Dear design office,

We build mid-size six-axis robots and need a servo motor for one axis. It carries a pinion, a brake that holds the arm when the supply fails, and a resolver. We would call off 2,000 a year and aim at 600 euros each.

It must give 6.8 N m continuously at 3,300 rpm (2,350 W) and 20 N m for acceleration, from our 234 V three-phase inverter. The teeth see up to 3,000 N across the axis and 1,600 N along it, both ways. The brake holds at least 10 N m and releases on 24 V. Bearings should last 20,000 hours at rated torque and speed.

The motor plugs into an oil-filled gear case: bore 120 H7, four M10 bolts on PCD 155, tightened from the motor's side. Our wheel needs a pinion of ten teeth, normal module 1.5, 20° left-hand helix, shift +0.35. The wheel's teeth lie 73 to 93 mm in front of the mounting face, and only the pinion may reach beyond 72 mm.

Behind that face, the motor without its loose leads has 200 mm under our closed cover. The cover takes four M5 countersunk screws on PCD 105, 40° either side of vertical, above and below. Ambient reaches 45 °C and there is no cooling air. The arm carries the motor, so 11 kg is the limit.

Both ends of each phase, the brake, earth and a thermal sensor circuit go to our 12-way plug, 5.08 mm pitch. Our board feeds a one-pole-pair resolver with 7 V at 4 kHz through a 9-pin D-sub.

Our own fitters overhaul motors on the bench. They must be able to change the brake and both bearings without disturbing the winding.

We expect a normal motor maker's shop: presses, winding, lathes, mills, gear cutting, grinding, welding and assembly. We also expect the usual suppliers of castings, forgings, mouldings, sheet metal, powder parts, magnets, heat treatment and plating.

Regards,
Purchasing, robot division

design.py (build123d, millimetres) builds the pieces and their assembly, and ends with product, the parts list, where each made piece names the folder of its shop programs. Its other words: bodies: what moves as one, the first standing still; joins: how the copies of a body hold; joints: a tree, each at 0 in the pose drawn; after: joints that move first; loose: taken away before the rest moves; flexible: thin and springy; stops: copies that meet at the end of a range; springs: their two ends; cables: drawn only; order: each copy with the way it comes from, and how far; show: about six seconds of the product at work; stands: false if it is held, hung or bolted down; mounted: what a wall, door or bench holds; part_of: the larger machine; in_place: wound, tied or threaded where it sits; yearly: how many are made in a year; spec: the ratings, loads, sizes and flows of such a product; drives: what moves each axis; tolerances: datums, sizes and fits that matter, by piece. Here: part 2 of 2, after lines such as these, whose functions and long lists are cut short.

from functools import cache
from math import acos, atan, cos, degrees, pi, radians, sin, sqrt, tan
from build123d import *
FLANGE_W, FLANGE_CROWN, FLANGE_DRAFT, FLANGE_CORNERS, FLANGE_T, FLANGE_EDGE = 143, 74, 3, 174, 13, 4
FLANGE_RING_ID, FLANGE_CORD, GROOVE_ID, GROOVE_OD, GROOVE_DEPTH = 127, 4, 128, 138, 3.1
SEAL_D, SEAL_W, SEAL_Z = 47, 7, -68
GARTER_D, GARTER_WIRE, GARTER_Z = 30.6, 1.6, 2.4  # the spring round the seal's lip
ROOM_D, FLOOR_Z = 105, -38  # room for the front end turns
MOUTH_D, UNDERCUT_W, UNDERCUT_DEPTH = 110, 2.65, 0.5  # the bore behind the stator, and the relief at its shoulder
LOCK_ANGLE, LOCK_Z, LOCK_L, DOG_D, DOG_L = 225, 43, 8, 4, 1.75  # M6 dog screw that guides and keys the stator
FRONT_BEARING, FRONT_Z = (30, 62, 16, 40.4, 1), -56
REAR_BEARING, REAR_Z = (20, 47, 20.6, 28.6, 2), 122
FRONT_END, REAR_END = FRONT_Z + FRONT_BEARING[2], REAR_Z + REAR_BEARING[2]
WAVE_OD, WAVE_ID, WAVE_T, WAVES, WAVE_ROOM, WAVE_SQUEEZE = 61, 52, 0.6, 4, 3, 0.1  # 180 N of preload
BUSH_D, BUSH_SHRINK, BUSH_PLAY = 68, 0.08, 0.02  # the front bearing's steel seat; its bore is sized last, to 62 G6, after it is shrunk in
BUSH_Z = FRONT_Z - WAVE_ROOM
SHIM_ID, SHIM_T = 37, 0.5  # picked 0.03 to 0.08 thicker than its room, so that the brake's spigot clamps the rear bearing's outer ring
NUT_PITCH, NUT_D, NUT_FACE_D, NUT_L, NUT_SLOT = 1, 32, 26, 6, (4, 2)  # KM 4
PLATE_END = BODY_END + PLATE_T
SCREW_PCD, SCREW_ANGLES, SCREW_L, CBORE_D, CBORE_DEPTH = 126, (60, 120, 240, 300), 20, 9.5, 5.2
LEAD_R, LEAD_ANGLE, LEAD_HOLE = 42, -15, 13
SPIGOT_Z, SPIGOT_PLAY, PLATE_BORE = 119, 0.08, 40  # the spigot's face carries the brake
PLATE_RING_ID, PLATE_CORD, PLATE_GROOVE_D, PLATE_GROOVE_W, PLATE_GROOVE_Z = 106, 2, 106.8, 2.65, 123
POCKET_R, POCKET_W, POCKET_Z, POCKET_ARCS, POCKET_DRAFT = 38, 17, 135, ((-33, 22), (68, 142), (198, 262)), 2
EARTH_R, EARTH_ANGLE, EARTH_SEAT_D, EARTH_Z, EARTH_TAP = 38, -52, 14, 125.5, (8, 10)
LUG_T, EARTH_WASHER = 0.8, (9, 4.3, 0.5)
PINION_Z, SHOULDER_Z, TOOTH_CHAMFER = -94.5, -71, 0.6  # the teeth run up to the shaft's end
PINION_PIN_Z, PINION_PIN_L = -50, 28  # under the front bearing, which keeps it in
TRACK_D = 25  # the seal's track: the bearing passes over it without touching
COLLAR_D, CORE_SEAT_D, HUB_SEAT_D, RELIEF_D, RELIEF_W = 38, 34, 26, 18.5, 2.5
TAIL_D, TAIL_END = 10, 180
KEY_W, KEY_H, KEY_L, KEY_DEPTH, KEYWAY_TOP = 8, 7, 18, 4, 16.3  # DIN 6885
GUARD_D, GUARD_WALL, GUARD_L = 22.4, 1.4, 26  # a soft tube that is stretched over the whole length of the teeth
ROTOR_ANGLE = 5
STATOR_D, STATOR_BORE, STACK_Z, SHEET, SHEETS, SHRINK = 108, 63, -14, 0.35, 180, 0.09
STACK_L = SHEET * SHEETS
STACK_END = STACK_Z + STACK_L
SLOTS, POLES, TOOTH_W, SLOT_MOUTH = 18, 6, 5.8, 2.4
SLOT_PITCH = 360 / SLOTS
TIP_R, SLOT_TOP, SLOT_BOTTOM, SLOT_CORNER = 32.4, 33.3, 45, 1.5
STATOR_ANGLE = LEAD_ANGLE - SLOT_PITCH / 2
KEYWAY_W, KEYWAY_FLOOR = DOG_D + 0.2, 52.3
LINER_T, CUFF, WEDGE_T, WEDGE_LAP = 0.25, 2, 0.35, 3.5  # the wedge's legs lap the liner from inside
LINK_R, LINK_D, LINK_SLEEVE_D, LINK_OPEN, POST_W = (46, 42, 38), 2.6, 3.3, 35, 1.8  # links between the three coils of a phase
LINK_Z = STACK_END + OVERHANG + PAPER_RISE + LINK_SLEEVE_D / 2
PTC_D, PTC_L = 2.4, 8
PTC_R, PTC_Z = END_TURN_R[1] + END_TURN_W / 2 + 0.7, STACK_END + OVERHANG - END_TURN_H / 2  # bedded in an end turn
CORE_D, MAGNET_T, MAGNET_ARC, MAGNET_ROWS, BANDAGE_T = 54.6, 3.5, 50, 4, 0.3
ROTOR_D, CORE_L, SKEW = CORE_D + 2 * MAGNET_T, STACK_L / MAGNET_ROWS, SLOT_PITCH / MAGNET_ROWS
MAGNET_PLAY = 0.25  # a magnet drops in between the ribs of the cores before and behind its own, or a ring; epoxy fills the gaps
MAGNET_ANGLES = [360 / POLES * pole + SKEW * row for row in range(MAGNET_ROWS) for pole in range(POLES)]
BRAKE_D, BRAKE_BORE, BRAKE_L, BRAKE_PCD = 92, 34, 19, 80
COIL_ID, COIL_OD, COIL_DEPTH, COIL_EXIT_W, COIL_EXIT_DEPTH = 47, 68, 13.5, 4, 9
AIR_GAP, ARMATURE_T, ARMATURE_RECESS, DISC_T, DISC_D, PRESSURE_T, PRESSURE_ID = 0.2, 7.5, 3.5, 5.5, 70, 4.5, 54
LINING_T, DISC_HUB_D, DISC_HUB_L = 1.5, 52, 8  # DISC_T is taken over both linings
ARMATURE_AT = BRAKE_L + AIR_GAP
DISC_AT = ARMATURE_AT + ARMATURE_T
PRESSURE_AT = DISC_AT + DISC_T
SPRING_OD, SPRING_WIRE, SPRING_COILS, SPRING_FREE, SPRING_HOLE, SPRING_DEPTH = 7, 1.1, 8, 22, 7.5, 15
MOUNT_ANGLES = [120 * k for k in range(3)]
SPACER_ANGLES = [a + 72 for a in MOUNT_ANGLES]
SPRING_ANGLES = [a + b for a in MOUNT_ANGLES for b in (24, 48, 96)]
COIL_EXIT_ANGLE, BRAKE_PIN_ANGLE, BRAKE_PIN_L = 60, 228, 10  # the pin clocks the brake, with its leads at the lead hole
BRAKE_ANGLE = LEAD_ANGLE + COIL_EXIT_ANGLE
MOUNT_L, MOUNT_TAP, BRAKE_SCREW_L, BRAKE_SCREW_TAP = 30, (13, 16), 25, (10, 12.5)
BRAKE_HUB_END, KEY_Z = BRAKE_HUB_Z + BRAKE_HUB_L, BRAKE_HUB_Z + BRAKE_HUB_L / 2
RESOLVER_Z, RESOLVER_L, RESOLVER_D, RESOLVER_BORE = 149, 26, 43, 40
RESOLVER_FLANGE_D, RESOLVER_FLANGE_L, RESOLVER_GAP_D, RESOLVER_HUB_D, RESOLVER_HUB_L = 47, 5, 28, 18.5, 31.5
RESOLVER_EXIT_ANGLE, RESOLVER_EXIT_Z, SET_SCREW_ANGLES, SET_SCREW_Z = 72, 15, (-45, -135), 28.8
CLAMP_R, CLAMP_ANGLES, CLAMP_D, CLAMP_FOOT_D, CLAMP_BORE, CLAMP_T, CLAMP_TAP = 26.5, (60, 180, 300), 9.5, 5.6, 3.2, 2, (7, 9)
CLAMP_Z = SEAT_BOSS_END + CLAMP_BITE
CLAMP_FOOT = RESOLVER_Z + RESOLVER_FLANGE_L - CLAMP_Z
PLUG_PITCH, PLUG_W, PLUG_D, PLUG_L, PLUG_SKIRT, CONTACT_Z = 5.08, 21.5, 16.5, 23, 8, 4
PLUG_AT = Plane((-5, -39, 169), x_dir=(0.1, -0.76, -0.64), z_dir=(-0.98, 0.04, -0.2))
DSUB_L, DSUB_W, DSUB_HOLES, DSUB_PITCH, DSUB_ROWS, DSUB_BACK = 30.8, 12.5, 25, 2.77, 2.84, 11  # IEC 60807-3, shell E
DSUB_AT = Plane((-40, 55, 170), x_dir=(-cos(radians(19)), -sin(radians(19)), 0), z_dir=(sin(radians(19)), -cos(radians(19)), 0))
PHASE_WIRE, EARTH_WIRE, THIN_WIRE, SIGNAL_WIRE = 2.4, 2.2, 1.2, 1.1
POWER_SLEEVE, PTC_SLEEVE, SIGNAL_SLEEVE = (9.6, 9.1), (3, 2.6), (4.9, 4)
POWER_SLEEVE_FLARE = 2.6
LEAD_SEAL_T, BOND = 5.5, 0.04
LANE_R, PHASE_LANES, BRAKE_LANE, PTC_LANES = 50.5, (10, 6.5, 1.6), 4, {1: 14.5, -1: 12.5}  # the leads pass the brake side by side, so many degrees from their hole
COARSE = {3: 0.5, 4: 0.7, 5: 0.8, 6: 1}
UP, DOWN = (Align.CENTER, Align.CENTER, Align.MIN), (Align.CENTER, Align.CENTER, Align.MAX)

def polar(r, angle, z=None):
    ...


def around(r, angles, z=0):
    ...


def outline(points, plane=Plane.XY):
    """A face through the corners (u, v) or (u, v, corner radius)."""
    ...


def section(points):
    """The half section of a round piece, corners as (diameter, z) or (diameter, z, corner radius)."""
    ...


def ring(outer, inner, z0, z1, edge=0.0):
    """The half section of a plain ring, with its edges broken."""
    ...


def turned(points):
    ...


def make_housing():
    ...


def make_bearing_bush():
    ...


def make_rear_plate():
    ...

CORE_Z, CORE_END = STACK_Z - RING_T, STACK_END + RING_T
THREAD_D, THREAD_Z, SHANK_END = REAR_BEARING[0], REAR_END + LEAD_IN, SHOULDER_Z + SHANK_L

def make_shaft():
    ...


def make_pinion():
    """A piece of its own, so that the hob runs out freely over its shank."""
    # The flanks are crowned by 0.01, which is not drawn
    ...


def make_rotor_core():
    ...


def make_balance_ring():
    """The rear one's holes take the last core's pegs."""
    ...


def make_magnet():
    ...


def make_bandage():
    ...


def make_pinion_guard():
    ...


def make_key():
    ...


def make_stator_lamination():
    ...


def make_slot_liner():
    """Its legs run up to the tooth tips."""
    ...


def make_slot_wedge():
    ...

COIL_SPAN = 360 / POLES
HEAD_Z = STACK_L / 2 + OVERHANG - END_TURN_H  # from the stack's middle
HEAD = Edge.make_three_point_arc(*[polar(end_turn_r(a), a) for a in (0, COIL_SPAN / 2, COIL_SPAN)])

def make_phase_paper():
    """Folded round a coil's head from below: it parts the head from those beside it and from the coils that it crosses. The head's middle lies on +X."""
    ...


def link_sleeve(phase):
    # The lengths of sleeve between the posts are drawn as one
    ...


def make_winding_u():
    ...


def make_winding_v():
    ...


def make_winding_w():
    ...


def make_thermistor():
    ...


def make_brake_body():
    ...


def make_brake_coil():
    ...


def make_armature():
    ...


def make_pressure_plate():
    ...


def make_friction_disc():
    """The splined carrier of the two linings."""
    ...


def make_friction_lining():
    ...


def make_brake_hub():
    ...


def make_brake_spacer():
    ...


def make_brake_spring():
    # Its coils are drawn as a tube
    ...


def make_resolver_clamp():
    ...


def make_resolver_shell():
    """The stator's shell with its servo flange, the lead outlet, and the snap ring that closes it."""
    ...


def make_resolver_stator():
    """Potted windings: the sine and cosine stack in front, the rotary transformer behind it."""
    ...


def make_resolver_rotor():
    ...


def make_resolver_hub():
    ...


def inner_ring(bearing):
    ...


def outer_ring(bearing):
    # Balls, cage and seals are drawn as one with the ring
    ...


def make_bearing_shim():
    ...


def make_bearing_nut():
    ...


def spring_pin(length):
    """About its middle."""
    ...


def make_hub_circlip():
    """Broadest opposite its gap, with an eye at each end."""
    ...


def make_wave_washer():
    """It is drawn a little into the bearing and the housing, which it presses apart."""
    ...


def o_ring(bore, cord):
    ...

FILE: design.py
def make_shaft_seal():
    """Open side toward the oil: sealing lip with the groove for its garter, dust lip, and the webs in its channel."""
    d, lip = TRACK_D, TRACK_D - 0.4
    with BuildPart() as seal:
        revolve(section([(SEAL_D - 4.6, 0, 0.4), (SEAL_D - 1, 0), (SEAL_D + 0.2, 0.8), (SEAL_D + 0.2, SEAL_W - 0.5), (SEAL_D - 1, SEAL_W), (lip + 0.2, SEAL_W), (d + 2.4, 5.2),
                         (lip, 2.2), (d + 1.6, 0.9), (d + 6, 0.9, 0.5), (d + 6, 2.8), (d + 5, 4.8, 0.5), (SEAL_D - 4.6, 4.8, 0.5)]), Axis.Z)
        with PolarLocations(18.3, 6, 80):
            with Locations((0, 0, 3.6)):
                Box(7, 6, 1.5, align=UP)
        with Locations((0, 0, GARTER_Z)):
            add(o_ring(GARTER_D - GARTER_WIRE, GARTER_WIRE), mode=Mode.SUBTRACT)
    return seal.part


def screw(m, length, head_d, head_h, socket, depth, dome=None):
    tip = 0.12 * m
    crown = [(head_d, head_h, dome)] if dome else [(head_d, 0.9 * head_h), (head_d - 0.16 * m, head_h)]
    with BuildPart() as part:
        revolve(section([(0, -length), (m - 2 * tip, -length), (m, tip - length), (m, 0), (head_d, 0), *crown, (0, head_h)]), Axis.Z)
        extrude(socket.moved(Pos(0, 0, head_h)), depth, dir=(0, 0, -1), mode=Mode.SUBTRACT)
    return part.part


def hexagon(across):
    return outline([polar(across / 2 / cos(pi / 6), a) for a in range(0, 360, 60)])


def cross(span, width):
    with BuildSketch() as sketch:
        Rectangle(span, width)
        Rectangle(width, span)
    return sketch.sketch


def six_lobes(span):
    with BuildSketch() as sketch:
        Circle(span / 2)
        with PolarLocations(0.56 * span, 6):
            Circle(0.2 * span, mode=Mode.SUBTRACT)
    return sketch.sketch


def make_set_screw():
    with BuildPart() as part:
        revolve(section([(0, -4), (2.3, -4), (3, -3.64), (3, 0), (0, 0)]), Axis.Z)
        extrude(hexagon(1.5), 1.56, dir=(0, 0, -1), mode=Mode.SUBTRACT)
    return part.part


def make_stator_screw():
    thread_end = DOG_L - LOCK_L
    with BuildPart() as part:
        revolve(section([(0, -LOCK_L), (DOG_D, -LOCK_L), (DOG_D, thread_end), (6, thread_end + 0.6), (6, 0), (0, 0)]), Axis.Z)
        extrude(hexagon(3), 3, dir=(0, 0, -1), mode=Mode.SUBTRACT)
    return part.part


def make_earth_washer():
    return turned(ring(*EARTH_WASHER[:2], 0, EARTH_WASHER[2]))


def make_earth_lug():
    with BuildPart() as lug:
        with BuildSketch():
            Circle(4)
            Rectangle(9, 3.6, align=(Align.MIN, Align.CENTER))
            Circle(2.15, mode=Mode.SUBTRACT)
        extrude(amount=LUG_T)
        with Locations((10, 0, 1.8)):
            Cylinder(2, 6, rotation=(0, 90, 0))
            with Locations((1.5, 0, 0)):
                Cylinder(EARTH_WIRE / 2 + 0.1, 3, rotation=(0, 90, 0), mode=Mode.SUBTRACT)
    return lug.part


# ================================================================ Plugs and sleeves
def cavity(column, row):
    return ((column - 1.5) * PLUG_PITCH, (row - 1) * PLUG_PITCH)


def make_power_plug():
    """Twelve ways, with a latch at each end and a skirt that keys it and shields the pins."""
    with BuildPart() as plug:
        Box(PLUG_W, PLUG_D, PLUG_L, align=UP)
        with Locations((0, PLUG_D / 2 + 0.6, PLUG_L - 1.5)):
            Box(PLUG_W, 2.4, PLUG_SKIRT + 1.5, align=UP)
        with GridLocations(PLUG_W, PLUG_D - 2, 2, 2):
            Box(3, 2, 2.5, align=UP)
        latch = [(PLUG_W / 2, 14), (PLUG_W / 2 + 2.5, 14), (PLUG_W / 2 + 3, 7), (PLUG_W / 2 + 4.4, 7), (PLUG_W / 2 + 3.8, PLUG_L + 7), (PLUG_W / 2 + 2.8, PLUG_L + 7),
                 (PLUG_W / 2 + 1.4, PLUG_L + 4.5), (PLUG_W / 2 + 2.5, PLUG_L + 4.5), (PLUG_W / 2 + 2.5, 17), (PLUG_W / 2, 17)]
        for side in (1, -1):
            extrude(outline([(side * x, z) for x, z in latch], Plane.XZ), 3.5, both=True)
        with GridLocations(PLUG_PITCH, PLUG_PITCH, 4, 3):
            Cylinder(2.1, 12, align=UP, mode=Mode.SUBTRACT)
            Cylinder(0.8, PLUG_L, align=UP, mode=Mode.SUBTRACT)
    return plug.part


def make_power_contact():
    return turned([(0, 0), (3, 0), (3, 12 - CONTACT_Z), (1.6, 12 - CONTACT_Z), (1.6, PLUG_L + 2, 0.6), (0, PLUG_L + 2)])


def d_shape(length, width, z):
    taper = width / 2 * tan(radians(10))
    return outline([(-length / 2 + taper, -width / 2, 2), (length / 2 - taper, -width / 2, 2), (length / 2 + taper, width / 2, 2), (-length / 2 - taper, width / 2, 2)], Plane.XY.offset(z))


def dsub_pin(number):
    """A male plug: on its mating face, with the wide side up, pins 1 and 6 are at the left."""
    return ((number - 3) * DSUB_PITCH, DSUB_ROWS / 2) if number < 6 else ((number - 7.5) * DSUB_PITCH, -DSUB_ROWS / 2)


def make_dsub_shell():
    with BuildPart() as shell:
        with BuildSketch(Plane.XY.offset(-0.45)):
            RectangleRounded(DSUB_L, DSUB_W, 1)
            with GridLocations(DSUB_HOLES, 0, 2, 1):
                Circle(1.55, mode=Mode.SUBTRACT)
        extrude(amount=0.9)
        extrude(d_shape(17.2, 9.2, 0), 6.4, dir=(0, 0, 1))
        extrude(d_shape(18.8, 10.8, 0), 4, dir=(0, 0, -1))
        extrude(d_shape(16.4, 8.4, -4), 11, dir=(0, 0, 1), mode=Mode.SUBTRACT)
    return shell.part


def make_dsub_insert():
    """The insulator with its nine pins."""
    with BuildPart() as insert:
        extrude(d_shape(16.4, 8.4, 0.4), DSUB_BACK + 0.4, dir=(0, 0, -1))
        with Locations([dsub_pin(n) for n in range(1, 10)]):
            Cylinder(0.5, 5.5, align=UP)
            with Locations((0, 0, -DSUB_BACK)):
                Cylinder(0.9, 2, align=UP, mode=Mode.SUBTRACT)
    return insert.part


def course(points, radius):
    with BuildLine() as line:
        FilletPolyline(*points, radius=radius)
    return line.wire()


LEAD_HOLE_AT = Vector(polar(LEAD_R, LEAD_ANGLE, 0))
POWER_AT = LEAD_HOLE_AT + polar((LEAD_HOLE - POWER_SLEEVE[0]) / 2 - 0.1, -40, 0)
PTC_AT = LEAD_HOLE_AT + polar((LEAD_HOLE - PTC_SLEEVE[0]) / 2 - 0.1, 140, 0)
POWER_COURSE = course([POWER_AT + (0, 0, POCKET_Z), POWER_AT + (0, 0, 156), (24, -28, 166)], 17)
PTC_COURSE = course([PTC_AT + (0, 0, POCKET_Z), PTC_AT + (0, 0, 157), (19, -19, 166)], 8)
SIGNAL_COURSE = course([polar(29, RESOLVER_EXIT_ANGLE, RESOLVER_Z + RESOLVER_EXIT_Z), (11, 36, 165), (-14, 73, 169), (-40, 80, 170)], 12)


def sleeve(path, sizes, flare=0.0):
    with BuildPart() as part:
        for d, mode in zip(sizes, (Mode.ADD, Mode.SUBTRACT)):
            rings = [Face(Wire.make_circle((d + flare * grow) / 2, Plane(path @ t, z_dir=path % t))) for t, grow in ((0, 0), (0.4, 0), (1, 1))]
            sweep(rings if flare else rings[0], path, multisection=bool(flare), mode=mode)
    return part.part


def make_power_sleeve():
    return sleeve(POWER_COURSE, POWER_SLEEVE, POWER_SLEEVE_FLARE)


def make_thermistor_sleeve():
    return sleeve(PTC_COURSE, PTC_SLEEVE)


def make_lead_seal():
    """Sealant round both sleeves: it keeps them off the hole's edges and takes a pull on the plug."""
    with BuildPart() as seal:
        with BuildSketch():
            with Locations(LEAD_HOLE_AT):
                Circle((LEAD_HOLE - BOND) / 2)
            for at, (d, _) in ((POWER_AT, POWER_SLEEVE), (PTC_AT, PTC_SLEEVE)):
                with Locations(at):
                    Circle((d + BOND) / 2, mode=Mode.SUBTRACT)
        extrude(amount=LEAD_SEAL_T)
    return seal.part


def make_resolver_sleeve():
    return sleeve(SIGNAL_COURSE, SIGNAL_SLEEVE)


# ================================================================ Leads
AXIS_HEIGHT = FLANGE_CROWN
MOTOR = Plane((0, 0, AXIS_HEIGHT), x_dir=(-1, 0, 0), z_dir=(0, 1, 0))
BRAKE = Plane((0, 0, SPIGOT_Z), x_dir=polar(1, BRAKE_ANGLE, 0), z_dir=(0, 0, -1))


def point(at):
    return [round(v, 2) for v in MOTOR.from_local_coords(Vector(at))]


def lead(d, colour, stations):
    """A wire through (place, direction) pairs of the motor's frame."""
    return {"d": d, "finish": f"{colour} plastic",
            "through": [["frame", point(at), [round(v, 3) for v in (MOTOR.from_local_coords(Vector(way)) - MOTOR.origin).normalized()]] for at, way in stations]}


def inside(path, offset, count):
    """Stations of a wire that keeps its place in a sleeve."""
    stations, offset = [], Vector(offset)
    for k in range(count):
        way = path % (k / (count - 1))
        if offset.length:
            offset = (offset - way * offset.dot(way)).normalized() * offset.length
        stations.append((path @ (k / (count - 1)) + offset, way))
    return stations


def into(plane, x, y, z, straight):
    return [(plane.from_local_coords((x, y, z - straight)), plane.z_dir), (plane.from_local_coords((x, y, z)), plane.z_dir)]


def tangent(angle, way=1):
    return polar(way, angle + 90, 0)


REARWARD = (0, 0, 1)
PHASE_WAYS = {(0, 1): (0, 0), (1, 1): (0, 1), (2, 1): (0, 2), (0, -1): (3, 0), (1, -1): (3, 1), (2, -1): (3, 2)}
BRAKE_WAYS, PTC_WAYS, EARTH_WAY = {1: (2, 2), -1: (2, 0)}, {1: (1, 2), -1: (1, 1)}, (1, 0)
EARTH_AT = Plane(polar(EARTH_R, EARTH_ANGLE, EARTH_Z), x_dir=tangent(EARTH_ANGLE), z_dir=(0, 0, -1))
PTC_PLACES = [STATOR_ANGLE + COIL_SPAN + 2 * SLOT_PITCH * k for k in range(3)]


def past_brake(lane, r=LANE_R):
    """Along the brake's rim, so many degrees from the lead hole, and into the rear plate's bay."""
    angle = LEAD_ANGLE + lane
    return [(polar(r, angle, SPIGOT_Z - 9), REARWARD), (polar(BRAKE_D / 2 + 2.6, angle, SPIGOT_Z), polar(-0.35, angle, 1))]


def phase_lead(phase, side):
    start, lane = LEAD_ANGLE + side * LINK_OPEN, side * PHASE_LANES[phase]
    turn = LEAD_ANGLE + lane + side * 9
    return lead(PHASE_WIRE, ("red", "green", "yellow")[phase],
                [(polar(LINK_R[phase], start, LINK_Z), tangent(start, -side)),
                 (polar(LANE_R - 1.5 - 1.5 * phase, turn, LINK_Z + 0.5), Vector(tangent(turn, -side)) + polar(0.25 + 0.2 * phase, turn, 0.1)),
                 (polar(LANE_R, LEAD_ANGLE + lane, LINK_Z + 10), REARWARD), *past_brake(lane),
                 *inside(POWER_COURSE, polar(2.5, LEAD_ANGLE + side * (150 - 60 * phase), 0), 7),
                 *into(PLUG_AT, *cavity(*PHASE_WAYS[phase, side]), CONTACT_Z, 5)])


def brake_lead(side):
    beside, exit_z = Vector(tangent(LEAD_ANGLE, 0.7 * side)), SPIGOT_Z - BRAKE_L + COIL_EXIT_DEPTH - 3.5
    return lead(THIN_WIRE, "blue" if side > 0 else "black",
                [*[(beside + polar(r, LEAD_ANGLE, exit_z), polar(1, LEAD_ANGLE, 0)) for r in (COIL_OD / 2 - 0.2, BRAKE_D / 2)], *past_brake(side * BRAKE_LANE, LANE_R - 2),
                 *inside(POWER_COURSE, polar(3.85, LEAD_ANGLE + side * 60, 0), 7),
                 *into(PLUG_AT, *cavity(*BRAKE_WAYS[side]), CONTACT_Z, 5)])


def thermistor_leads():
    """The three beads lie in series; the way back runs beside them."""
    wall = MOUTH_D / 2 - 2

    def bead(k, end):
        return Vector(polar(PTC_R, PTC_PLACES[k], PTC_Z)) + tangent(PTC_PLACES[k], end * PTC_L / 2), tangent(PTC_PLACES[k], -1)

    def out(side):
        return [(polar(wall, LEAD_ANGLE + PTC_LANES[side], LINK_Z + 3 + 2 * side), REARWARD), *past_brake(PTC_LANES[side], wall),
                *inside(PTC_COURSE, polar(0.62 * side, 30, 0), 7), *into(PLUG_AT, *cavity(*PTC_WAYS[side]), CONTACT_Z, 5)]

    def along(angles, z):
        return [(polar(wall, a, z), tangent(a, -1)) for a in angles]

    last, way = bead(2, 1)
    turn = (polar(wall - 1, PTC_PLACES[2] + 9.5, PTC_Z + 4), REARWARD)
    return [lead(THIN_WIRE, "yellow", stations) for stations in (
        *[[bead(k, -1), *along([PTC_PLACES[k] - SLOT_PITCH], PTC_Z), bead(k - 1, 1)] for k in (2, 1)],
        [bead(0, -1), *along([LEAD_ANGLE + 28], PTC_Z), *out(-1)],
        [(last, -Vector(way)), turn, *along(range(int(PTC_PLACES[2]) + 5, LEAD_ANGLE + 20, -20), PTC_Z + 8), *out(1)])]


def earth_lead():
    return lead(EARTH_WIRE, "#9bb52a", [(EARTH_AT.from_local_coords((10, 0, 1.8)), EARTH_AT.x_dir), (EARTH_AT.from_local_coords((14, 0, 1.8)), EARTH_AT.x_dir),
                                       (polar(LEAD_R - 1, LEAD_ANGLE - 2, EARTH_Z + 1), REARWARD),
                                       *inside(POWER_COURSE, (0, 0, 0), 7), *into(PLUG_AT, *cavity(*EARTH_WAY), CONTACT_Z, 5)])


def resolver_lead(k, pin, colour):
    way = Vector(polar(1, RESOLVER_EXIT_ANGLE, 0))
    offset = Vector(tangent(RESOLVER_EXIT_ANGLE, 1.25 * cos(k * pi / 3))) + (0, 0, 1.25 * sin(k * pi / 3))
    return lead(SIGNAL_WIRE, colour, [(offset + polar(RESOLVER_BORE / 2, RESOLVER_EXIT_ANGLE, RESOLVER_Z + RESOLVER_EXIT_Z), way),
                                      *inside(SIGNAL_COURSE, offset, 12), *into(DSUB_AT, *dsub_pin(pin), 2 - DSUB_BACK, 2.5)])


if __name__ == "__main__":
    motor = Location(MOTOR)
    rotor = motor * Rot(0, 0, ROTOR_ANGLE)
    stator = motor * Rot(0, 0, STATOR_ANGLE)
    brake, disc = motor * Location(BRAKE), rotor * Location((0, 0, SPIGOT_Z - DISC_AT), (180, 0, 0))
    resolver, resolver_rotor = motor * Pos(0, 0, RESOLVER_Z), rotor * Pos(0, 0, RESOLVER_Z)
    slots = [stator * Rot(0, 0, SLOT_PITCH * k) for k in range(SLOTS)]
    stack_middle = Pos(0, 0, STACK_Z + STACK_L / 2)
    skewed = [Location((0, 0, STACK_Z + CORE_L * (k // POLES)), (0, 0, a)) for k, a in enumerate(MAGNET_ANGLES)]
    head = Plane(HEAD.arc_center + (0, 0, HEAD_Z), x_dir=HEAD @ 0.5 - HEAD.arc_center, z_dir=(0, 0, 1))
    heads = [Location(head), Location(Plane(head.origin - (0, 0, 2 * HEAD_Z), x_dir=head.x_dir, z_dir=(0, 0, -1)))]
    ways = [*PHASE_WAYS.values(), *BRAKE_WAYS.values(), *PTC_WAYS.values(), EARTH_WAY]
    lamination, liner, wedge, thermistor = make_stator_lamination(), make_slot_liner(), make_slot_wedge(), make_thermistor()
    magnet, balance_ring, spring, spacer = make_magnet(), make_balance_ring(), make_brake_spring(), make_brake_spacer()
    core, paper, lining = make_rotor_core(), make_phase_paper(), make_friction_lining()
    clamp, set_screw, contact = make_resolver_clamp(), make_set_screw(), make_power_contact()
    plate_screw = screw(5, SCREW_L, 8.5, 5, six_lobes(4.5), 2.2)
    mount_screw = screw(5, MOUNT_L, 8.5, 5, hexagon(4), 2.75)
    brake_screw = screw(4, BRAKE_SCREW_L, 7, 4, hexagon(3), 2.2)
    clamp_screw = screw(3, 10, 5.6, 2.4, cross(3, 0.8), 1.4, dome=1.3)
    earth_screw = screw(4, 8, 8, 3.1, cross(4.2, 1), 1.9, dome=1.7)

    assembly = Compound(children=[
        motor * make_housing(),  # Housing-1
        motor * make_rear_plate(),  # Rear plate-1
        *[motor * at * plate_screw for at in around(SCREW_PCD / 2, SCREW_ANGLES, PLATE_END - CBORE_DEPTH)],  # Plate screw
        motor * Pos(0, 0, GROOVE_DEPTH - FLANGE_CORD / 2) * o_ring(FLANGE_RING_ID, FLANGE_CORD),  # Flange O-ring-1
        motor * Pos(0, 0, PLATE_GROOVE_Z + PLATE_GROOVE_W / 2) * o_ring(PLATE_RING_ID, PLATE_CORD),  # Plate O-ring-1
        motor * Pos(0, 0, SEAL_Z) * make_shaft_seal(),  # Shaft seal-1
        motor * Pos(0, 0, SEAL_Z + GARTER_Z) * o_ring(GARTER_D - GARTER_WIRE, GARTER_WIRE),  # Seal garter-1
        motor * Pos(0, 0, BUSH_Z) * make_bearing_bush(),  # Bearing bush-1
        motor * Pos(0, 0, BUSH_Z - WAVE_SQUEEZE) * make_wave_washer(),  # Wave washer-1
        motor * Pos(0, 0, FRONT_Z) * outer_ring(FRONT_BEARING),  # Front bearing outer-1
        rotor * Pos(0, 0, FRONT_Z) * inner_ring(FRONT_BEARING),  # Front bearing inner-1
        motor * Pos(0, 0, REAR_Z) * outer_ring(REAR_BEARING),  # Rear bearing outer-1
        rotor * Pos(0, 0, REAR_Z) * inner_ring(REAR_BEARING),  # Rear bearing inner-1
        motor * Pos(0, 0, REAR_Z - SHIM_T) * make_bearing_shim(),  # Bearing shim-1
        rotor * Pos(0, 0, REAR_END) * make_bearing_nut(),  # Bearing nut-1
        rotor * make_shaft(),  # Shaft-1
        rotor * make_pinion(),  # Pinion-1
        rotor * Location((0, 0, PINION_PIN_Z), (0, 90, 0)) * spring_pin(PINION_PIN_L),  # Pinion pin-1
        rotor * Pos(0, 0, SHOULDER_Z - GUARD_L) * make_pinion_guard(),  # Pinion guard-1
        *[rotor * at * core for at in skewed[::POLES]],  # Rotor core
        *[rotor * Location((0, 0, z), (0, 0, SKEW * MAGNET_ROWS)) * balance_ring for z in (CORE_Z, STACK_END)],  # Balance ring
        *[rotor * at * Pos(0, 0, MAGNET_PLAY / 2) * magnet for at in skewed],  # Magnet
        rotor * Pos(0, 0, STACK_Z) * make_bandage(),  # Bandage-1
        *[stator * Pos(0, 0, STACK_Z + SHEET * k) * lamination for k in range(SHEETS)],  # Stator lamination
        motor * around(KEYWAY_FLOOR + LOCK_L, [LOCK_ANGLE], LOCK_Z)[0] * Rot(0, 90, 0) * make_stator_screw(),  # Stator screw-1
        *[slot * Pos(0, 0, STACK_Z - CUFF) * liner for slot in slots],  # Slot liner
        *[slot * Pos(SLOT_TOP, 0, STACK_Z - CUFF) * wedge for slot in slots],  # Slot wedge
        stator * stack_middle * make_winding_u(),  # Winding U-1
        stator * stack_middle * make_winding_v(),  # Winding V-1
        stator * stack_middle * make_winding_w(),  # Winding W-1
        *[slot * stack_middle * at * paper for slot in slots[::2] for at in heads],  # Phase paper
        stator * Pos(0, 0, LINK_Z) * link_sleeve(0),  # Link sleeve U-1
        stator * Pos(0, 0, LINK_Z) * link_sleeve(1),  # Link sleeve V-1
        stator * Pos(0, 0, LINK_Z) * link_sleeve(2),  # Link sleeve W-1
        *[motor * at * Rot(90, 0, 0) * thermistor for at in around(PTC_R, PTC_PLACES, PTC_Z)],  # Thermistor
        brake * make_brake_body(),  # Brake body-1
        brake * Pos(0, 0, BRAKE_L - COIL_DEPTH) * make_brake_coil(),  # Brake coil-1
        *[brake * at * spring for at in around(BRAKE_PCD / 2, SPRING_ANGLES, BRAKE_L - SPRING_DEPTH)],  # Brake spring
        *[brake * at * spacer for at in around(BRAKE_PCD / 2, SPACER_ANGLES, BRAKE_L)],  # Brake spacer
        brake * Pos(0, 0, ARMATURE_AT) * make_armature(),  # Armature-1
        disc * make_friction_disc(),  # Friction disc-1
        *[disc * Pos(0, 0, z) * lining for z in (0, DISC_T - LINING_T)],  # Friction lining
        brake * Pos(0, 0, PRESSURE_AT) * make_pressure_plate(),  # Pressure plate-1
        *[brake * at * brake_screw for at in around(BRAKE_PCD / 2, SPACER_ANGLES, PRESSURE_AT + PRESSURE_T)],  # Brake screw
        *[brake * at * mount_screw for at in around(BRAKE_PCD / 2, MOUNT_ANGLES, BRAKE_L)],  # Mounting screw
        brake * Pos(polar(BRAKE_PCD / 2, BRAKE_PIN_ANGLE)) * spring_pin(BRAKE_PIN_L),  # Brake pin-1
        rotor * Location((0, 0, BRAKE_HUB_END), (180, 0, 0)) * make_brake_hub(),  # Brake hub-1

        rotor * Pos(HUB_SEAT_D / 2 - KEY_DEPTH, 0, KEY_Z) * make_key(),  # Key-1
        rotor * Pos(0, 0, BRAKE_HUB_END) * make_hub_circlip(),  # Hub circlip-1
        resolver * make_resolver_shell(),  # Resolver shell-1
        resolver * make_resolver_stator(),  # Resolver stator-1
        resolver_rotor * make_resolver_rotor(),  # Resolver rotor-1
        resolver_rotor * make_resolver_hub(),  # Resolver hub-1
        *[resolver_rotor * at * Rot(0, 90, 0) * set_screw for at in around(TAIL_D / 2 + 3.99, SET_SCREW_ANGLES, SET_SCREW_Z)],  # Set screw
        *[motor * at * clamp for at in around(CLAMP_R, CLAMP_ANGLES, CLAMP_Z)],  # Resolver clamp
        *[motor * at * clamp_screw for at in around(CLAMP_R, CLAMP_ANGLES, CLAMP_Z + CLAMP_FOOT + CLAMP_T)],  # Clamp screw
        motor * Location(EARTH_AT) * make_earth_lug(),  # Earth lug-1
        motor * Location(EARTH_AT) * Pos(0, 0, LUG_T) * make_earth_washer(),  # Earth washer-1
        motor * Location(EARTH_AT) * Pos(0, 0, LUG_T + EARTH_WASHER[2]) * earth_screw,  # Earth screw-1
        motor * make_power_sleeve(),  # Power sleeve-1
        motor * make_thermistor_sleeve(),  # Thermistor sleeve-1
        motor * Pos(0, 0, POCKET_Z) * make_lead_seal(),  # Lead seal-1
        motor * make_resolver_sleeve(),  # Resolver sleeve-1
        motor * Location(PLUG_AT) * make_power_plug(),  # Power plug-1
        *[motor * Location(PLUG_AT) * Pos(*cavity(*way), CONTACT_Z) * contact for way in ways],  # Power contact
        motor * Location(DSUB_AT) * make_dsub_shell(),  # D-sub shell-1
        motor * Location(DSUB_AT) * make_dsub_insert(),  # D-sub insert-1
    ])


def copies(name, count):
    return [f"{name}-{k + 1}" for k in range(count)]


def put(names, way, travel):
    """A step of the order: the copies come along the axis, from the rear (1) or the front (-1)."""
    return {"put": names if isinstance(names, list) else [names], "from": [0, way, 0], "travel": travel}


def put_radially(name, angle, travel):
    return {"put": [name], "from": [-cos(radians(angle)), 0, sin(radians(angle))], "travel": travel}


def thread(m, start, end, male=False, pitch=None):
    return {"male": male, "d": m, "pitch": pitch or COARSE[m], "from": list(start), "to": list(end)}


LAMINATIONS, LINERS, WEDGES = copies("Stator lamination", SHEETS), copies("Slot liner", SLOTS), copies("Slot wedge", SLOTS)
MAGNETS, WINDINGS = copies("Magnet", POLES * MAGNET_ROWS), ["Winding U-1", "Winding V-1", "Winding W-1"]
CORES, LININGS, PAPERS = copies("Rotor core", MAGNET_ROWS), copies("Friction lining", 2), copies("Phase paper", SLOTS)
LINK_SLEEVES = [f"Link sleeve {phase}-1" for phase in "UVW"]
FRONT = "deep-groove ball bearing 6206-2RS C3, 30 x 62 x 16, C 19.5 kN, grease for 150 C"
REAR = "double-row angular contact ball bearing 3204-2RS, 20 x 47 x 20.6, C 19.5 kN, grease for 150 C"
SEAL = "radial shaft seal 25 x 47 x 7, double lip, FKM"
RESOLVER = "brushless resolver, one pole pair, 7 V 4 kHz, 10 mm bore"
POWER_PLUG = "12-way latching plug, 5.08 mm pitch, crimp contacts 13 A rated, 25 A peak"
D_SUB = "D-sub plug, 9 pins, crimp"
WIRE = {"bought": "enamelled copper wire 1.12 mm, class F, 3 coils of 42 turns, varnished", "material": "copper", "finish": "copper", "grams": 305}
LINK_SLEEVE = {"bought": "braided glass sleeve 2.5 mm, acrylic varnished, class F", "material": "fabric", "finish": "#f2bd0c plastic", "grams": 1, "flexible": True}
AXIS = {"at": point((0, 0, 0)), "axis": [0, 1, 0]}

product = {
    "name": "Robot servo motor with brake, resolver and pinion",
    "yearly": 2000,
    "part_of": "industrial robot's gear case",
    "stands": False,
    "mounted": ["Housing-1"],
    "pieces": {
        "Housing": {"folder": "housing", "material": "aluminium A356", "finish": "aluminium"},
        "Rear plate": {"folder": "rear_plate", "material": "aluminium A356", "finish": "aluminium"},
        "Bearing bush": {"folder": "bearing_bush", "material": "steel C45", "finish": "steel"},
        "Shaft": {"folder": "shaft", "material": "alloy steel 42CrMo4", "finish": "steel"},
        "Pinion": {"folder": "pinion", "material": "case-hardening steel 16MnCr5", "finish": "blackened steel"},
        "Pinion guard": {"folder": "pinion_guard", "material": "TPE", "finish": "black plastic"},
        "Rotor core": {"folder": "rotor_core", "material": "sintered steel", "finish": "steel"},
        "Balance ring": {"folder": "balance_ring", "material": "aluminium 6061-T6", "finish": "aluminium"},
        "Stator lamination": {"folder": "stator_lamination", "material": "electrical steel M270-35A", "finish": "steel"},
        "Slot wedge": {"folder": "slot_wedge", "material": "PET", "finish": "#e6dcc0 plastic"},
        "Brake body": {"folder": "brake_body", "material": "mild steel S235", "finish": "zinc steel"},
        "Armature": {"folder": "armature", "material": "mild steel S235", "finish": "blackened steel"},
        "Friction disc": {"folder": "friction_disc", "material": "aluminium 7075-T6", "finish": "aluminium"},
        "Pressure plate": {"folder": "pressure_plate", "material": "mild steel S235", "finish": "blackened steel"},
        "Brake spacer": {"folder": "brake_spacer", "material": "stainless steel 303", "finish": "stainless steel"},
        "Brake spring": {"folder": "brake_spring", "material": "spring steel", "finish": "steel"},
        "Brake hub": {"folder": "brake_hub", "material": "steel C45", "finish": "steel"},
        "Resolver clamp": {"folder": "resolver_clamp", "material": "stainless steel 303", "finish": "stainless steel"},
        "Winding U": WIRE, "Winding V": WIRE, "Winding W": WIRE,
        "Slot liner": {"bought": "preformed slot liner, polyester laminate 0.25 mm, class F", "material": "PET", "finish": "white plastic", "grams": 0.8, "flexible": True},
        "Phase paper": {"bought": "aramid paper band 0.2 mm, class F, wound round the coil's head", "finish": "#e6dcc0 plastic", "grams": 0.3, "flexible": True},
        "Link sleeve U": LINK_SLEEVE, "Link sleeve V": LINK_SLEEVE, "Link sleeve W": LINK_SLEEVE,
        "Friction lining": {"bought": "friction lining 70 x 53 x 1.5, resin-bonded aramid fibre, friction 0.35 or more on steel, to 250 C", "finish": "#6b4a2b plastic", "grams": 4.5},
        "Thermistor": {"bought": "PTC thermistor bead 150 C, DIN 44081", "finish": "black plastic", "grams": 0.2},
        "Magnet": {"bought": "arc magnet NdFeB N38UH, nickel plated", "finish": "nickel", "grams": 10.5},
        "Bandage": {"bought": "glass banding tape with epoxy, wound 0.3 mm thick", "finish": "#b9b27a plastic", "grams": 7},
        "Brake coil": {"bought": "potted coil of enamelled copper wire, 24 V 24 W, class F, with varistor", "material": "copper", "finish": "copper", "grams": 135},
        "Front bearing outer": {"bought": FRONT, "material": "bearing steel 100Cr6", "finish": "steel", "grams": 140},
        "Front bearing inner": {"bought": FRONT, "material": "bearing steel 100Cr6", "finish": "steel", "grams": 60},
        "Rear bearing outer": {"bought": REAR, "material": "bearing steel 100Cr6", "finish": "steel", "grams": 115},
        "Rear bearing inner": {"bought": REAR, "material": "bearing steel 100Cr6", "finish": "steel", "grams": 45},
        "Bearing shim": {"bought": "shim ring DIN 988 37 x 47 x 0.5", "material": "steel DC01", "finish": "steel"},
        "Bearing nut": {"bought": "slotted lock nut DIN 981 KM 4, M20 x 1", "material": "steel C45", "finish": "steel",
                        "threads": [thread(THREAD_D, (0, 0, 0), (0, 0, NUT_L), pitch=NUT_PITCH)]},
        "Hub circlip": {"bought": "circlip DIN 471 26 x 1.2", "material": "spring steel", "finish": "blackened steel", "flexible": True},
        "Wave washer": {"bought": "wave spring washer 52 x 61 x 0.6, four waves, 4.3 high when free", "material": "spring steel", "finish": "blackened steel", "flexible": True},
        "Pinion pin": {"bought": "spring pin ISO 8752 4 x 28", "material": "spring steel", "finish": "blackened steel"},
        "Brake pin": {"bought": "spring pin ISO 8752 4 x 10", "material": "spring steel", "finish": "blackened steel"},
        "Key": {"bought": "parallel key DIN 6885 A 8 x 7 x 18", "material": "steel C45", "finish": "steel"},
        "Shaft seal": {"bought": SEAL, "material": "rubber FKM", "finish": "black rubber", "grams": 13},
        "Seal garter": {"bought": SEAL, "material": "spring steel", "finish": "blackened steel", "grams": 1, "flexible": True},
        "Flange O-ring": {"bought": "ORING 127x4", "material": "rubber NBR"},
        "Plate O-ring": {"bought": "ORING 106x2", "material": "rubber NBR"},
        # The bearing nut and all screws but the earth screw go in with threadlocker, which is not listed
        "Stator screw": {"bought": "set screw with dog point ISO 4028 M6 x 8, with sealing patch", "material": "bolt steel 23MnB4", "finish": "zinc steel",
                         "threads": [thread(6, (0, 0, 0), (0, 0, DOG_L - LOCK_L), True)]},
        "Plate screw": {"bought": "six-lobe cap screw ISO 14579 M5 x 20", "material": "bolt steel 23MnB4", "finish": "zinc steel", "threads": [thread(5, (0, 0, 0), (0, 0, -SCREW_L), True)]},
        "Mounting screw": {"bought": "ISO4762 M5x30"},
        "Brake screw": {"bought": "ISO4762 M4x25"},
        "Clamp screw": {"bought": "ISO7045 M3x10"},
        "Earth screw": {"bought": "ISO7045 M4x8"},
        "Earth washer": {"bought": "DIN137 M4"},
        "Set screw": {"bought": "ISO4026 M3x4"},
        "Earth lug": {"bought": "crimp ring terminal M4, 1.5 mm2", "material": "copper", "finish": "tin", "grams": 1},
        "Resolver shell": {"bought": RESOLVER, "finish": "stainless steel", "grams": 50},
        "Resolver stator": {"bought": RESOLVER, "finish": "#2c3630 plastic", "grams": 70},
        "Resolver rotor": {"bought": RESOLVER, "finish": "#2c3630 plastic", "grams": 50},
        "Resolver hub": {"bought": RESOLVER, "finish": "stainless steel", "grams": 28,
                         "threads": [thread(3, polar(RESOLVER_HUB_D / 2, a, SET_SCREW_Z), polar(TAIL_D / 2, a, SET_SCREW_Z)) for a in SET_SCREW_ANGLES]},
        "Power plug": {"bought": POWER_PLUG, "material": "PA6 V0", "finish": "black plastic", "grams": 8},
        "Power contact": {"bought": POWER_PLUG, "material": "brass C260", "finish": "brass", "grams": 0.5},
        "D-sub shell": {"bought": D_SUB, "finish": "nickel", "grams": 4},
        "D-sub insert": {"bought": D_SUB, "finish": "black plastic", "grams": 3},
        "Power sleeve": {"bought": "braided glass sleeve 9 mm, acrylic varnished, class F", "material": "fabric", "finish": "#f0cf14 plastic", "grams": 1, "flexible": True},
        "Thermistor sleeve": {"bought": "braided glass sleeve 2.5 mm, acrylic varnished, class F", "material": "fabric", "finish": "#f2bd0c plastic", "grams": 0.2, "flexible": True},
        "Lead seal": {"bought": "polyurethane sealant", "material": "TPU", "finish": "black rubber", "grams": 0.4},
        "Resolver sleeve": {"bought": "silicone sleeve 4 mm", "material": "silicone", "finish": "#c4611b plastic", "grams": 0.6, "flexible": True},
    },
    "bodies": {
        "frame": ["Housing-1"],
        # The friction disc also floats 0.1 along its spline when the brake is released
        "rotor": ["Shaft-1", "Pinion-1", "Pinion pin-1", *CORES, *copies("Balance ring", 2), *MAGNETS, "Bandage-1", "Front bearing inner-1", "Rear bearing inner-1", "Bearing nut-1",
                  "Brake hub-1", "Key-1", "Hub circlip-1", "Friction disc-1", *LININGS, "Resolver rotor-1", "Resolver hub-1", *copies("Set screw", 2)],
        "armature": ["Armature-1"],
        "guard": ["Pinion guard-1"],
    },
    "joins": [
        # The stack is TIG welded along three notches and shrunk in with retaining compound; 0.04 of the fit is left at full load, and the dog screw keys it.
        *[[a, b, "weld"] for a, b in zip(LAMINATIONS, LAMINATIONS[1:])],
        *[[name, "Housing-1", "press"] for name in LAMINATIONS[int(UNDERCUT_W / SHEET) + 1:]],
        # Varnish bonds liners, copper, wedges, papers, sleeves and thermistors to all that they touch
        *[[name, LAMINATIONS[0], "glue"] for name in LINERS],
        *[[LINERS[(2 * phase + 6 * k + leg) % SLOTS], name, "glue"] for phase, name in enumerate(WINDINGS) for k in range(3) for leg in (0, 3)],
        *[[WEDGES[(2 * phase + 6 * k + leg) % SLOTS], name, "glue"] for phase, name in enumerate(WINDINGS) for k in range(3) for leg in (0, 3)],
        *[[name, WINDINGS[k // 2 % 3], "glue"] for k, name in enumerate(PAPERS)],
        *[[name, phase, "glue"] for names in (copies("Thermistor", 3), LINK_SLEEVES) for name, phase in zip(names, WINDINGS)],
        # Epoxy for 180 C
        *[[name, CORES[k // POLES], "glue"] for k, name in enumerate(MAGNETS)],
        ["Balance ring-1", CORES[0], "glue"], ["Balance ring-2", CORES[-1], "glue"],
        *[["Bandage-1", name, "glue"] for name in MAGNETS],
        *[[name, "Friction disc-1", "glue"] for name in LININGS],
        *[[name, "Shaft-1", "press"] for name in ("Pinion-1", "Pinion pin-1", *CORES, *copies("Balance ring", 2), "Front bearing inner-1", "Rear bearing inner-1")],
        ["Pinion pin-1", "Pinion-1", "press"], ["Brake pin-1", "Rear plate-1", "press"],
        ["Bearing bush-1", "Housing-1", "press"],
        ["Shaft seal-1", "Housing-1", "press"],
        ["Flange O-ring-1", "Housing-1", "press"],
        *[["Lead seal-1", name, "glue"] for name in ("Rear plate-1", "Power sleeve-1", "Thermistor sleeve-1")],
        ["Brake coil-1", "Brake body-1", "glue"],
        ["Hub circlip-1", "Shaft-1", "snap"],
    ],
    "joints": [
        # The springs push the armature to 0; the coil, switched by the robot, pulls it to the range's end.
        {"name": "brake", "type": "slide", "on": "frame", "moves": "armature", "at": point((0, 0, SPIGOT_Z - ARMATURE_AT)), "axis": [0, 1, 0], "range": [0, AIR_GAP]},
        {"name": "rotor", "type": "hinge", "on": "frame", "moves": "rotor", **AXIS, "after": {"brake": AIR_GAP}},
        {"name": "guard", "type": "slide", "on": "rotor", "moves": "guard", "at": point((0, 0, SHOULDER_Z)), "axis": [0, -1, 0], "range": [0, 40], "loose": True},
    ],
    "stops": [{"joint": "brake", "at": 0, "between": ["Armature-1", LININGS[0]]}, {"joint": "brake", "at": AIR_GAP, "between": ["Armature-1", "Brake body-1"]}],
    "springs": [{"copy": name, "from": ["frame", point(BRAKE.from_local_coords(polar(BRAKE_PCD / 2, a, BRAKE_L - SPRING_DEPTH)))],
                 "to": ["armature", point(BRAKE.from_local_coords(polar(BRAKE_PCD / 2, a, ARMATURE_AT)))]} for name, a in zip(copies("Brake spring", 9), SPRING_ANGLES)],
    # The hot motor gives 1 N m per A, and the brake holds 1.8 times its rated torque.
    "drives": [{"joint": "rotor", "by": ["Winding U-1", "Magnet-1"], "rated": 6.8, "peak": 20, "speed": 3300 * 6, "brake": True}],
    # Supplies, all from the robot's controller, which also holds the fuses, the inverter and the stop circuit:
    #   motor: 3 x 234 V, 6.8 A rated, 21 A peak; both ends of each phase (1.5 mm2) go to the power plug, and the robot's harness makes the star
    #   brake: 24 V DC, 1 A, blue and black leads to the power plug; a stop cuts it and the springs apply the brake
    #   thermistors: three in series, two yellow leads to the power plug and the controller's thermal input
    #   earth: from its own screw in the rear plate to the power plug
    #   resolver: 7 V 4 kHz, 50 mA from the measurement board on D-sub pins 3 and 8; X on 6 and 1, Y on 7 and 2
    # Inside, the leads are laced to the end turns with cord, which is not drawn
    "cables": [*[phase_lead(phase, side) for phase, side in PHASE_WAYS], brake_lead(1), brake_lead(-1), *thermistor_leads(), earth_lead(),
               *[resolver_lead(k, pin, colour) for k, (pin, colour) in enumerate(((6, "red"), (1, "black"), (7, "blue"), (2, "yellow"), (3, "#e89a9a"), (8, "#f4eea6")))]],
    "order": [
        {"group": "stator", "steps": [
            {"put": LAMINATIONS[:1]},
            *[put(name, 1, 5) for name in LAMINATIONS[1:]],
            put(LINERS, 1, 80),
            # The coils are wound on a former, and drawn in through the slots' mouths together with the wedges
            put(WEDGES, -1, 80),
            *[{"put": [name], "in_place": "wound"} for name in (*WINDINGS, *PAPERS)],
            *[{"put": [name], "in_place": "threaded"} for name in LINK_SLEEVES],
            *[put_radially(name, a, 10) for name, a in zip(copies("Thermistor", 3), PTC_PLACES)]]},
        # The bonded linings are ground to the disc's thickness, which sets the air gap; that step is not listed
        {"group": "disc", "steps": [{"put": ["Friction disc-1"]}, put(LININGS[0], 1, 10), put(LININGS[1], -1, 10)]},
        # A splined mandrel centres the disc while the screws are drawn up; then the air gap is gauged at the rim.
        {"group": "brake", "steps": [
            {"put": ["Brake body-1"]}, put("Brake coil-1", -1, 20), put(copies("Brake spring", 9), -1, 20), put("Armature-1", -1, 20), put(copies("Brake spacer", 3), -1, 20),
            put("@disc", -1, 20), put("Pressure plate-1", -1, 20), put(copies("Brake screw", 3), -1, 30)]},
        {"group": "rear", "steps": [
            {"put": ["Rear plate-1"]}, put("Plate O-ring-1", -1, 15), put("Brake pin-1", -1, 15), put("Earth lug-1", -1, 15),
            put("Earth washer-1", -1, 15), put("Earth screw-1", -1, 25)]},
        {"group": "rotor", "steps": [
            # The pin's hole is drilled through shaft and pinion together; here each piece has its own
            {"put": ["Shaft-1"]}, put("Pinion-1", -1, 35), put_radially("Pinion pin-1", ROTOR_ANGLE, 35),
            # Rings and cores go on warm, each on the pegs of the one before; the magnets drop between the ribs.
            put("Balance ring-1", 1, 205), *[put(name, 1, 200) for name in CORES], put("Balance ring-2", 1, 135),
            *[put_radially(name, ROTOR_ANGLE + a + MAGNET_ARC / 2, 10) for name, a in zip(MAGNETS, MAGNET_ANGLES)],
            {"put": ["Bandage-1"], "in_place": "wound"},
            put_radially("Key-1", ROTOR_ANGLE, 10), put("Brake hub-1", 1, 110), put("Hub circlip-1", 1, 90),
            # The brake is slid on in the open and turned until its disc drops onto the spline; only then is the bearing pressed on.
            put("@brake", 1, 105), put("Bearing shim-1", 1, 65), put(["Rear bearing inner-1", "Rear bearing outer-1"], 1, 65), put("Bearing nut-1", 1, 40),
            put("@rear", 1, 70), put(copies("Mounting screw", 3), -1, 230), put(["Front bearing inner-1", "Front bearing outer-1"], -1, 60)]},
        # The housing is warmed for the bush, which is then bored to size in it and washed; for the stator only the body is warmed, by induction.
        # The dog screw is in first: its round tip finds the keyway and clocks the stack on its way down; then it is drawn tight.
        {"put": ["Housing-1"]}, put("Bearing bush-1", 1, 195), put("Wave washer-1", 1, 195), put_radially("Stator screw-1", LOCK_ANGLE, 12), put("@stator", 1, 170),
        # The rotor is led in on a fixture against the magnets' pull, the stator's leads through the rear plate; nothing is pressed on this way.
        put("@rotor", 1, 230), put(copies("Plate screw", 4), 1, 30), put(["Shaft seal-1", "Seal garter-1"], -1, 40),
        put(["Resolver shell-1", "Resolver stator-1", "Resolver rotor-1", "Resolver hub-1"], 1, 40),
        *[put_radially(name, a + ROTOR_ANGLE, 8) for name, a in zip(copies("Set screw", 2), SET_SCREW_ANGLES)],
        # With direct current in two phases, the resolver's shell is turned to its zero and clamped.
        put(copies("Resolver clamp", 3), 1, 30), put(copies("Clamp screw", 3), 1, 35),
        *[{"put": [name], "in_place": "threaded"} for name in ("Power sleeve-1", "Thermistor sleeve-1", "Resolver sleeve-1")],
        {"put": ["Lead seal-1"], "in_place": "poured"},
        # The contacts are crimped to the leads and then clicked into their plugs one by one
        put(["Power plug-1", *copies("Power contact", 11)], 1, 40), put(["D-sub shell-1", "D-sub insert-1"], 1, 30),
        put("Flange O-ring-1", -1, 80), put("Pinion guard-1", -1, 30),
    ],
    "show": [{"move": {"guard": 40}, "seconds": 1}, {"move": {"brake": AIR_GAP}, "seconds": 0.3}, {"move": {"rotor": 720}, "seconds": 2.4},
             {"move": {"rotor": 0}, "seconds": 2}, {"move": {"brake": 0}, "seconds": 0.3}],
    # The bush stays tight in the hot nose, and the front bearing slides in it when cold.
    "tolerances": {"Bearing bush": {"features": [{"at": [d / 2, 0, (FLOOR_Z - BUSH_Z) / 2], "size": size}
                                                 for d, size in ((BUSH_D + BUSH_SHRINK, "js6"), (FRONT_BEARING[1] + BUSH_PLAY, "JS6"))]},
                   "Housing": {"features": [{"at": [BUSH_D / 2, 0, (FLOOR_Z + BUSH_Z) / 2], "size": "JS7"}]}},
    "spec": {
        "grams": 9500,
        "volts": 234, "watts": 2350,
        "mates": [["Housing-1", "PCD 155"]],
        # Peak torque, and the most that the teeth are rated for across and along the axis
        "loads": [{"joint": "rotor", "newton_metres": 20},
                  *[{"on": "Pinion-1", "newtons": newtons, "way": way, "at": point((0, 0, (PINION_Z + SHOULDER_Z) / 2))} for newtons, way in ((3000, [1, 0, 0]), (1600, [0, 1, 0]))]],
    },
}
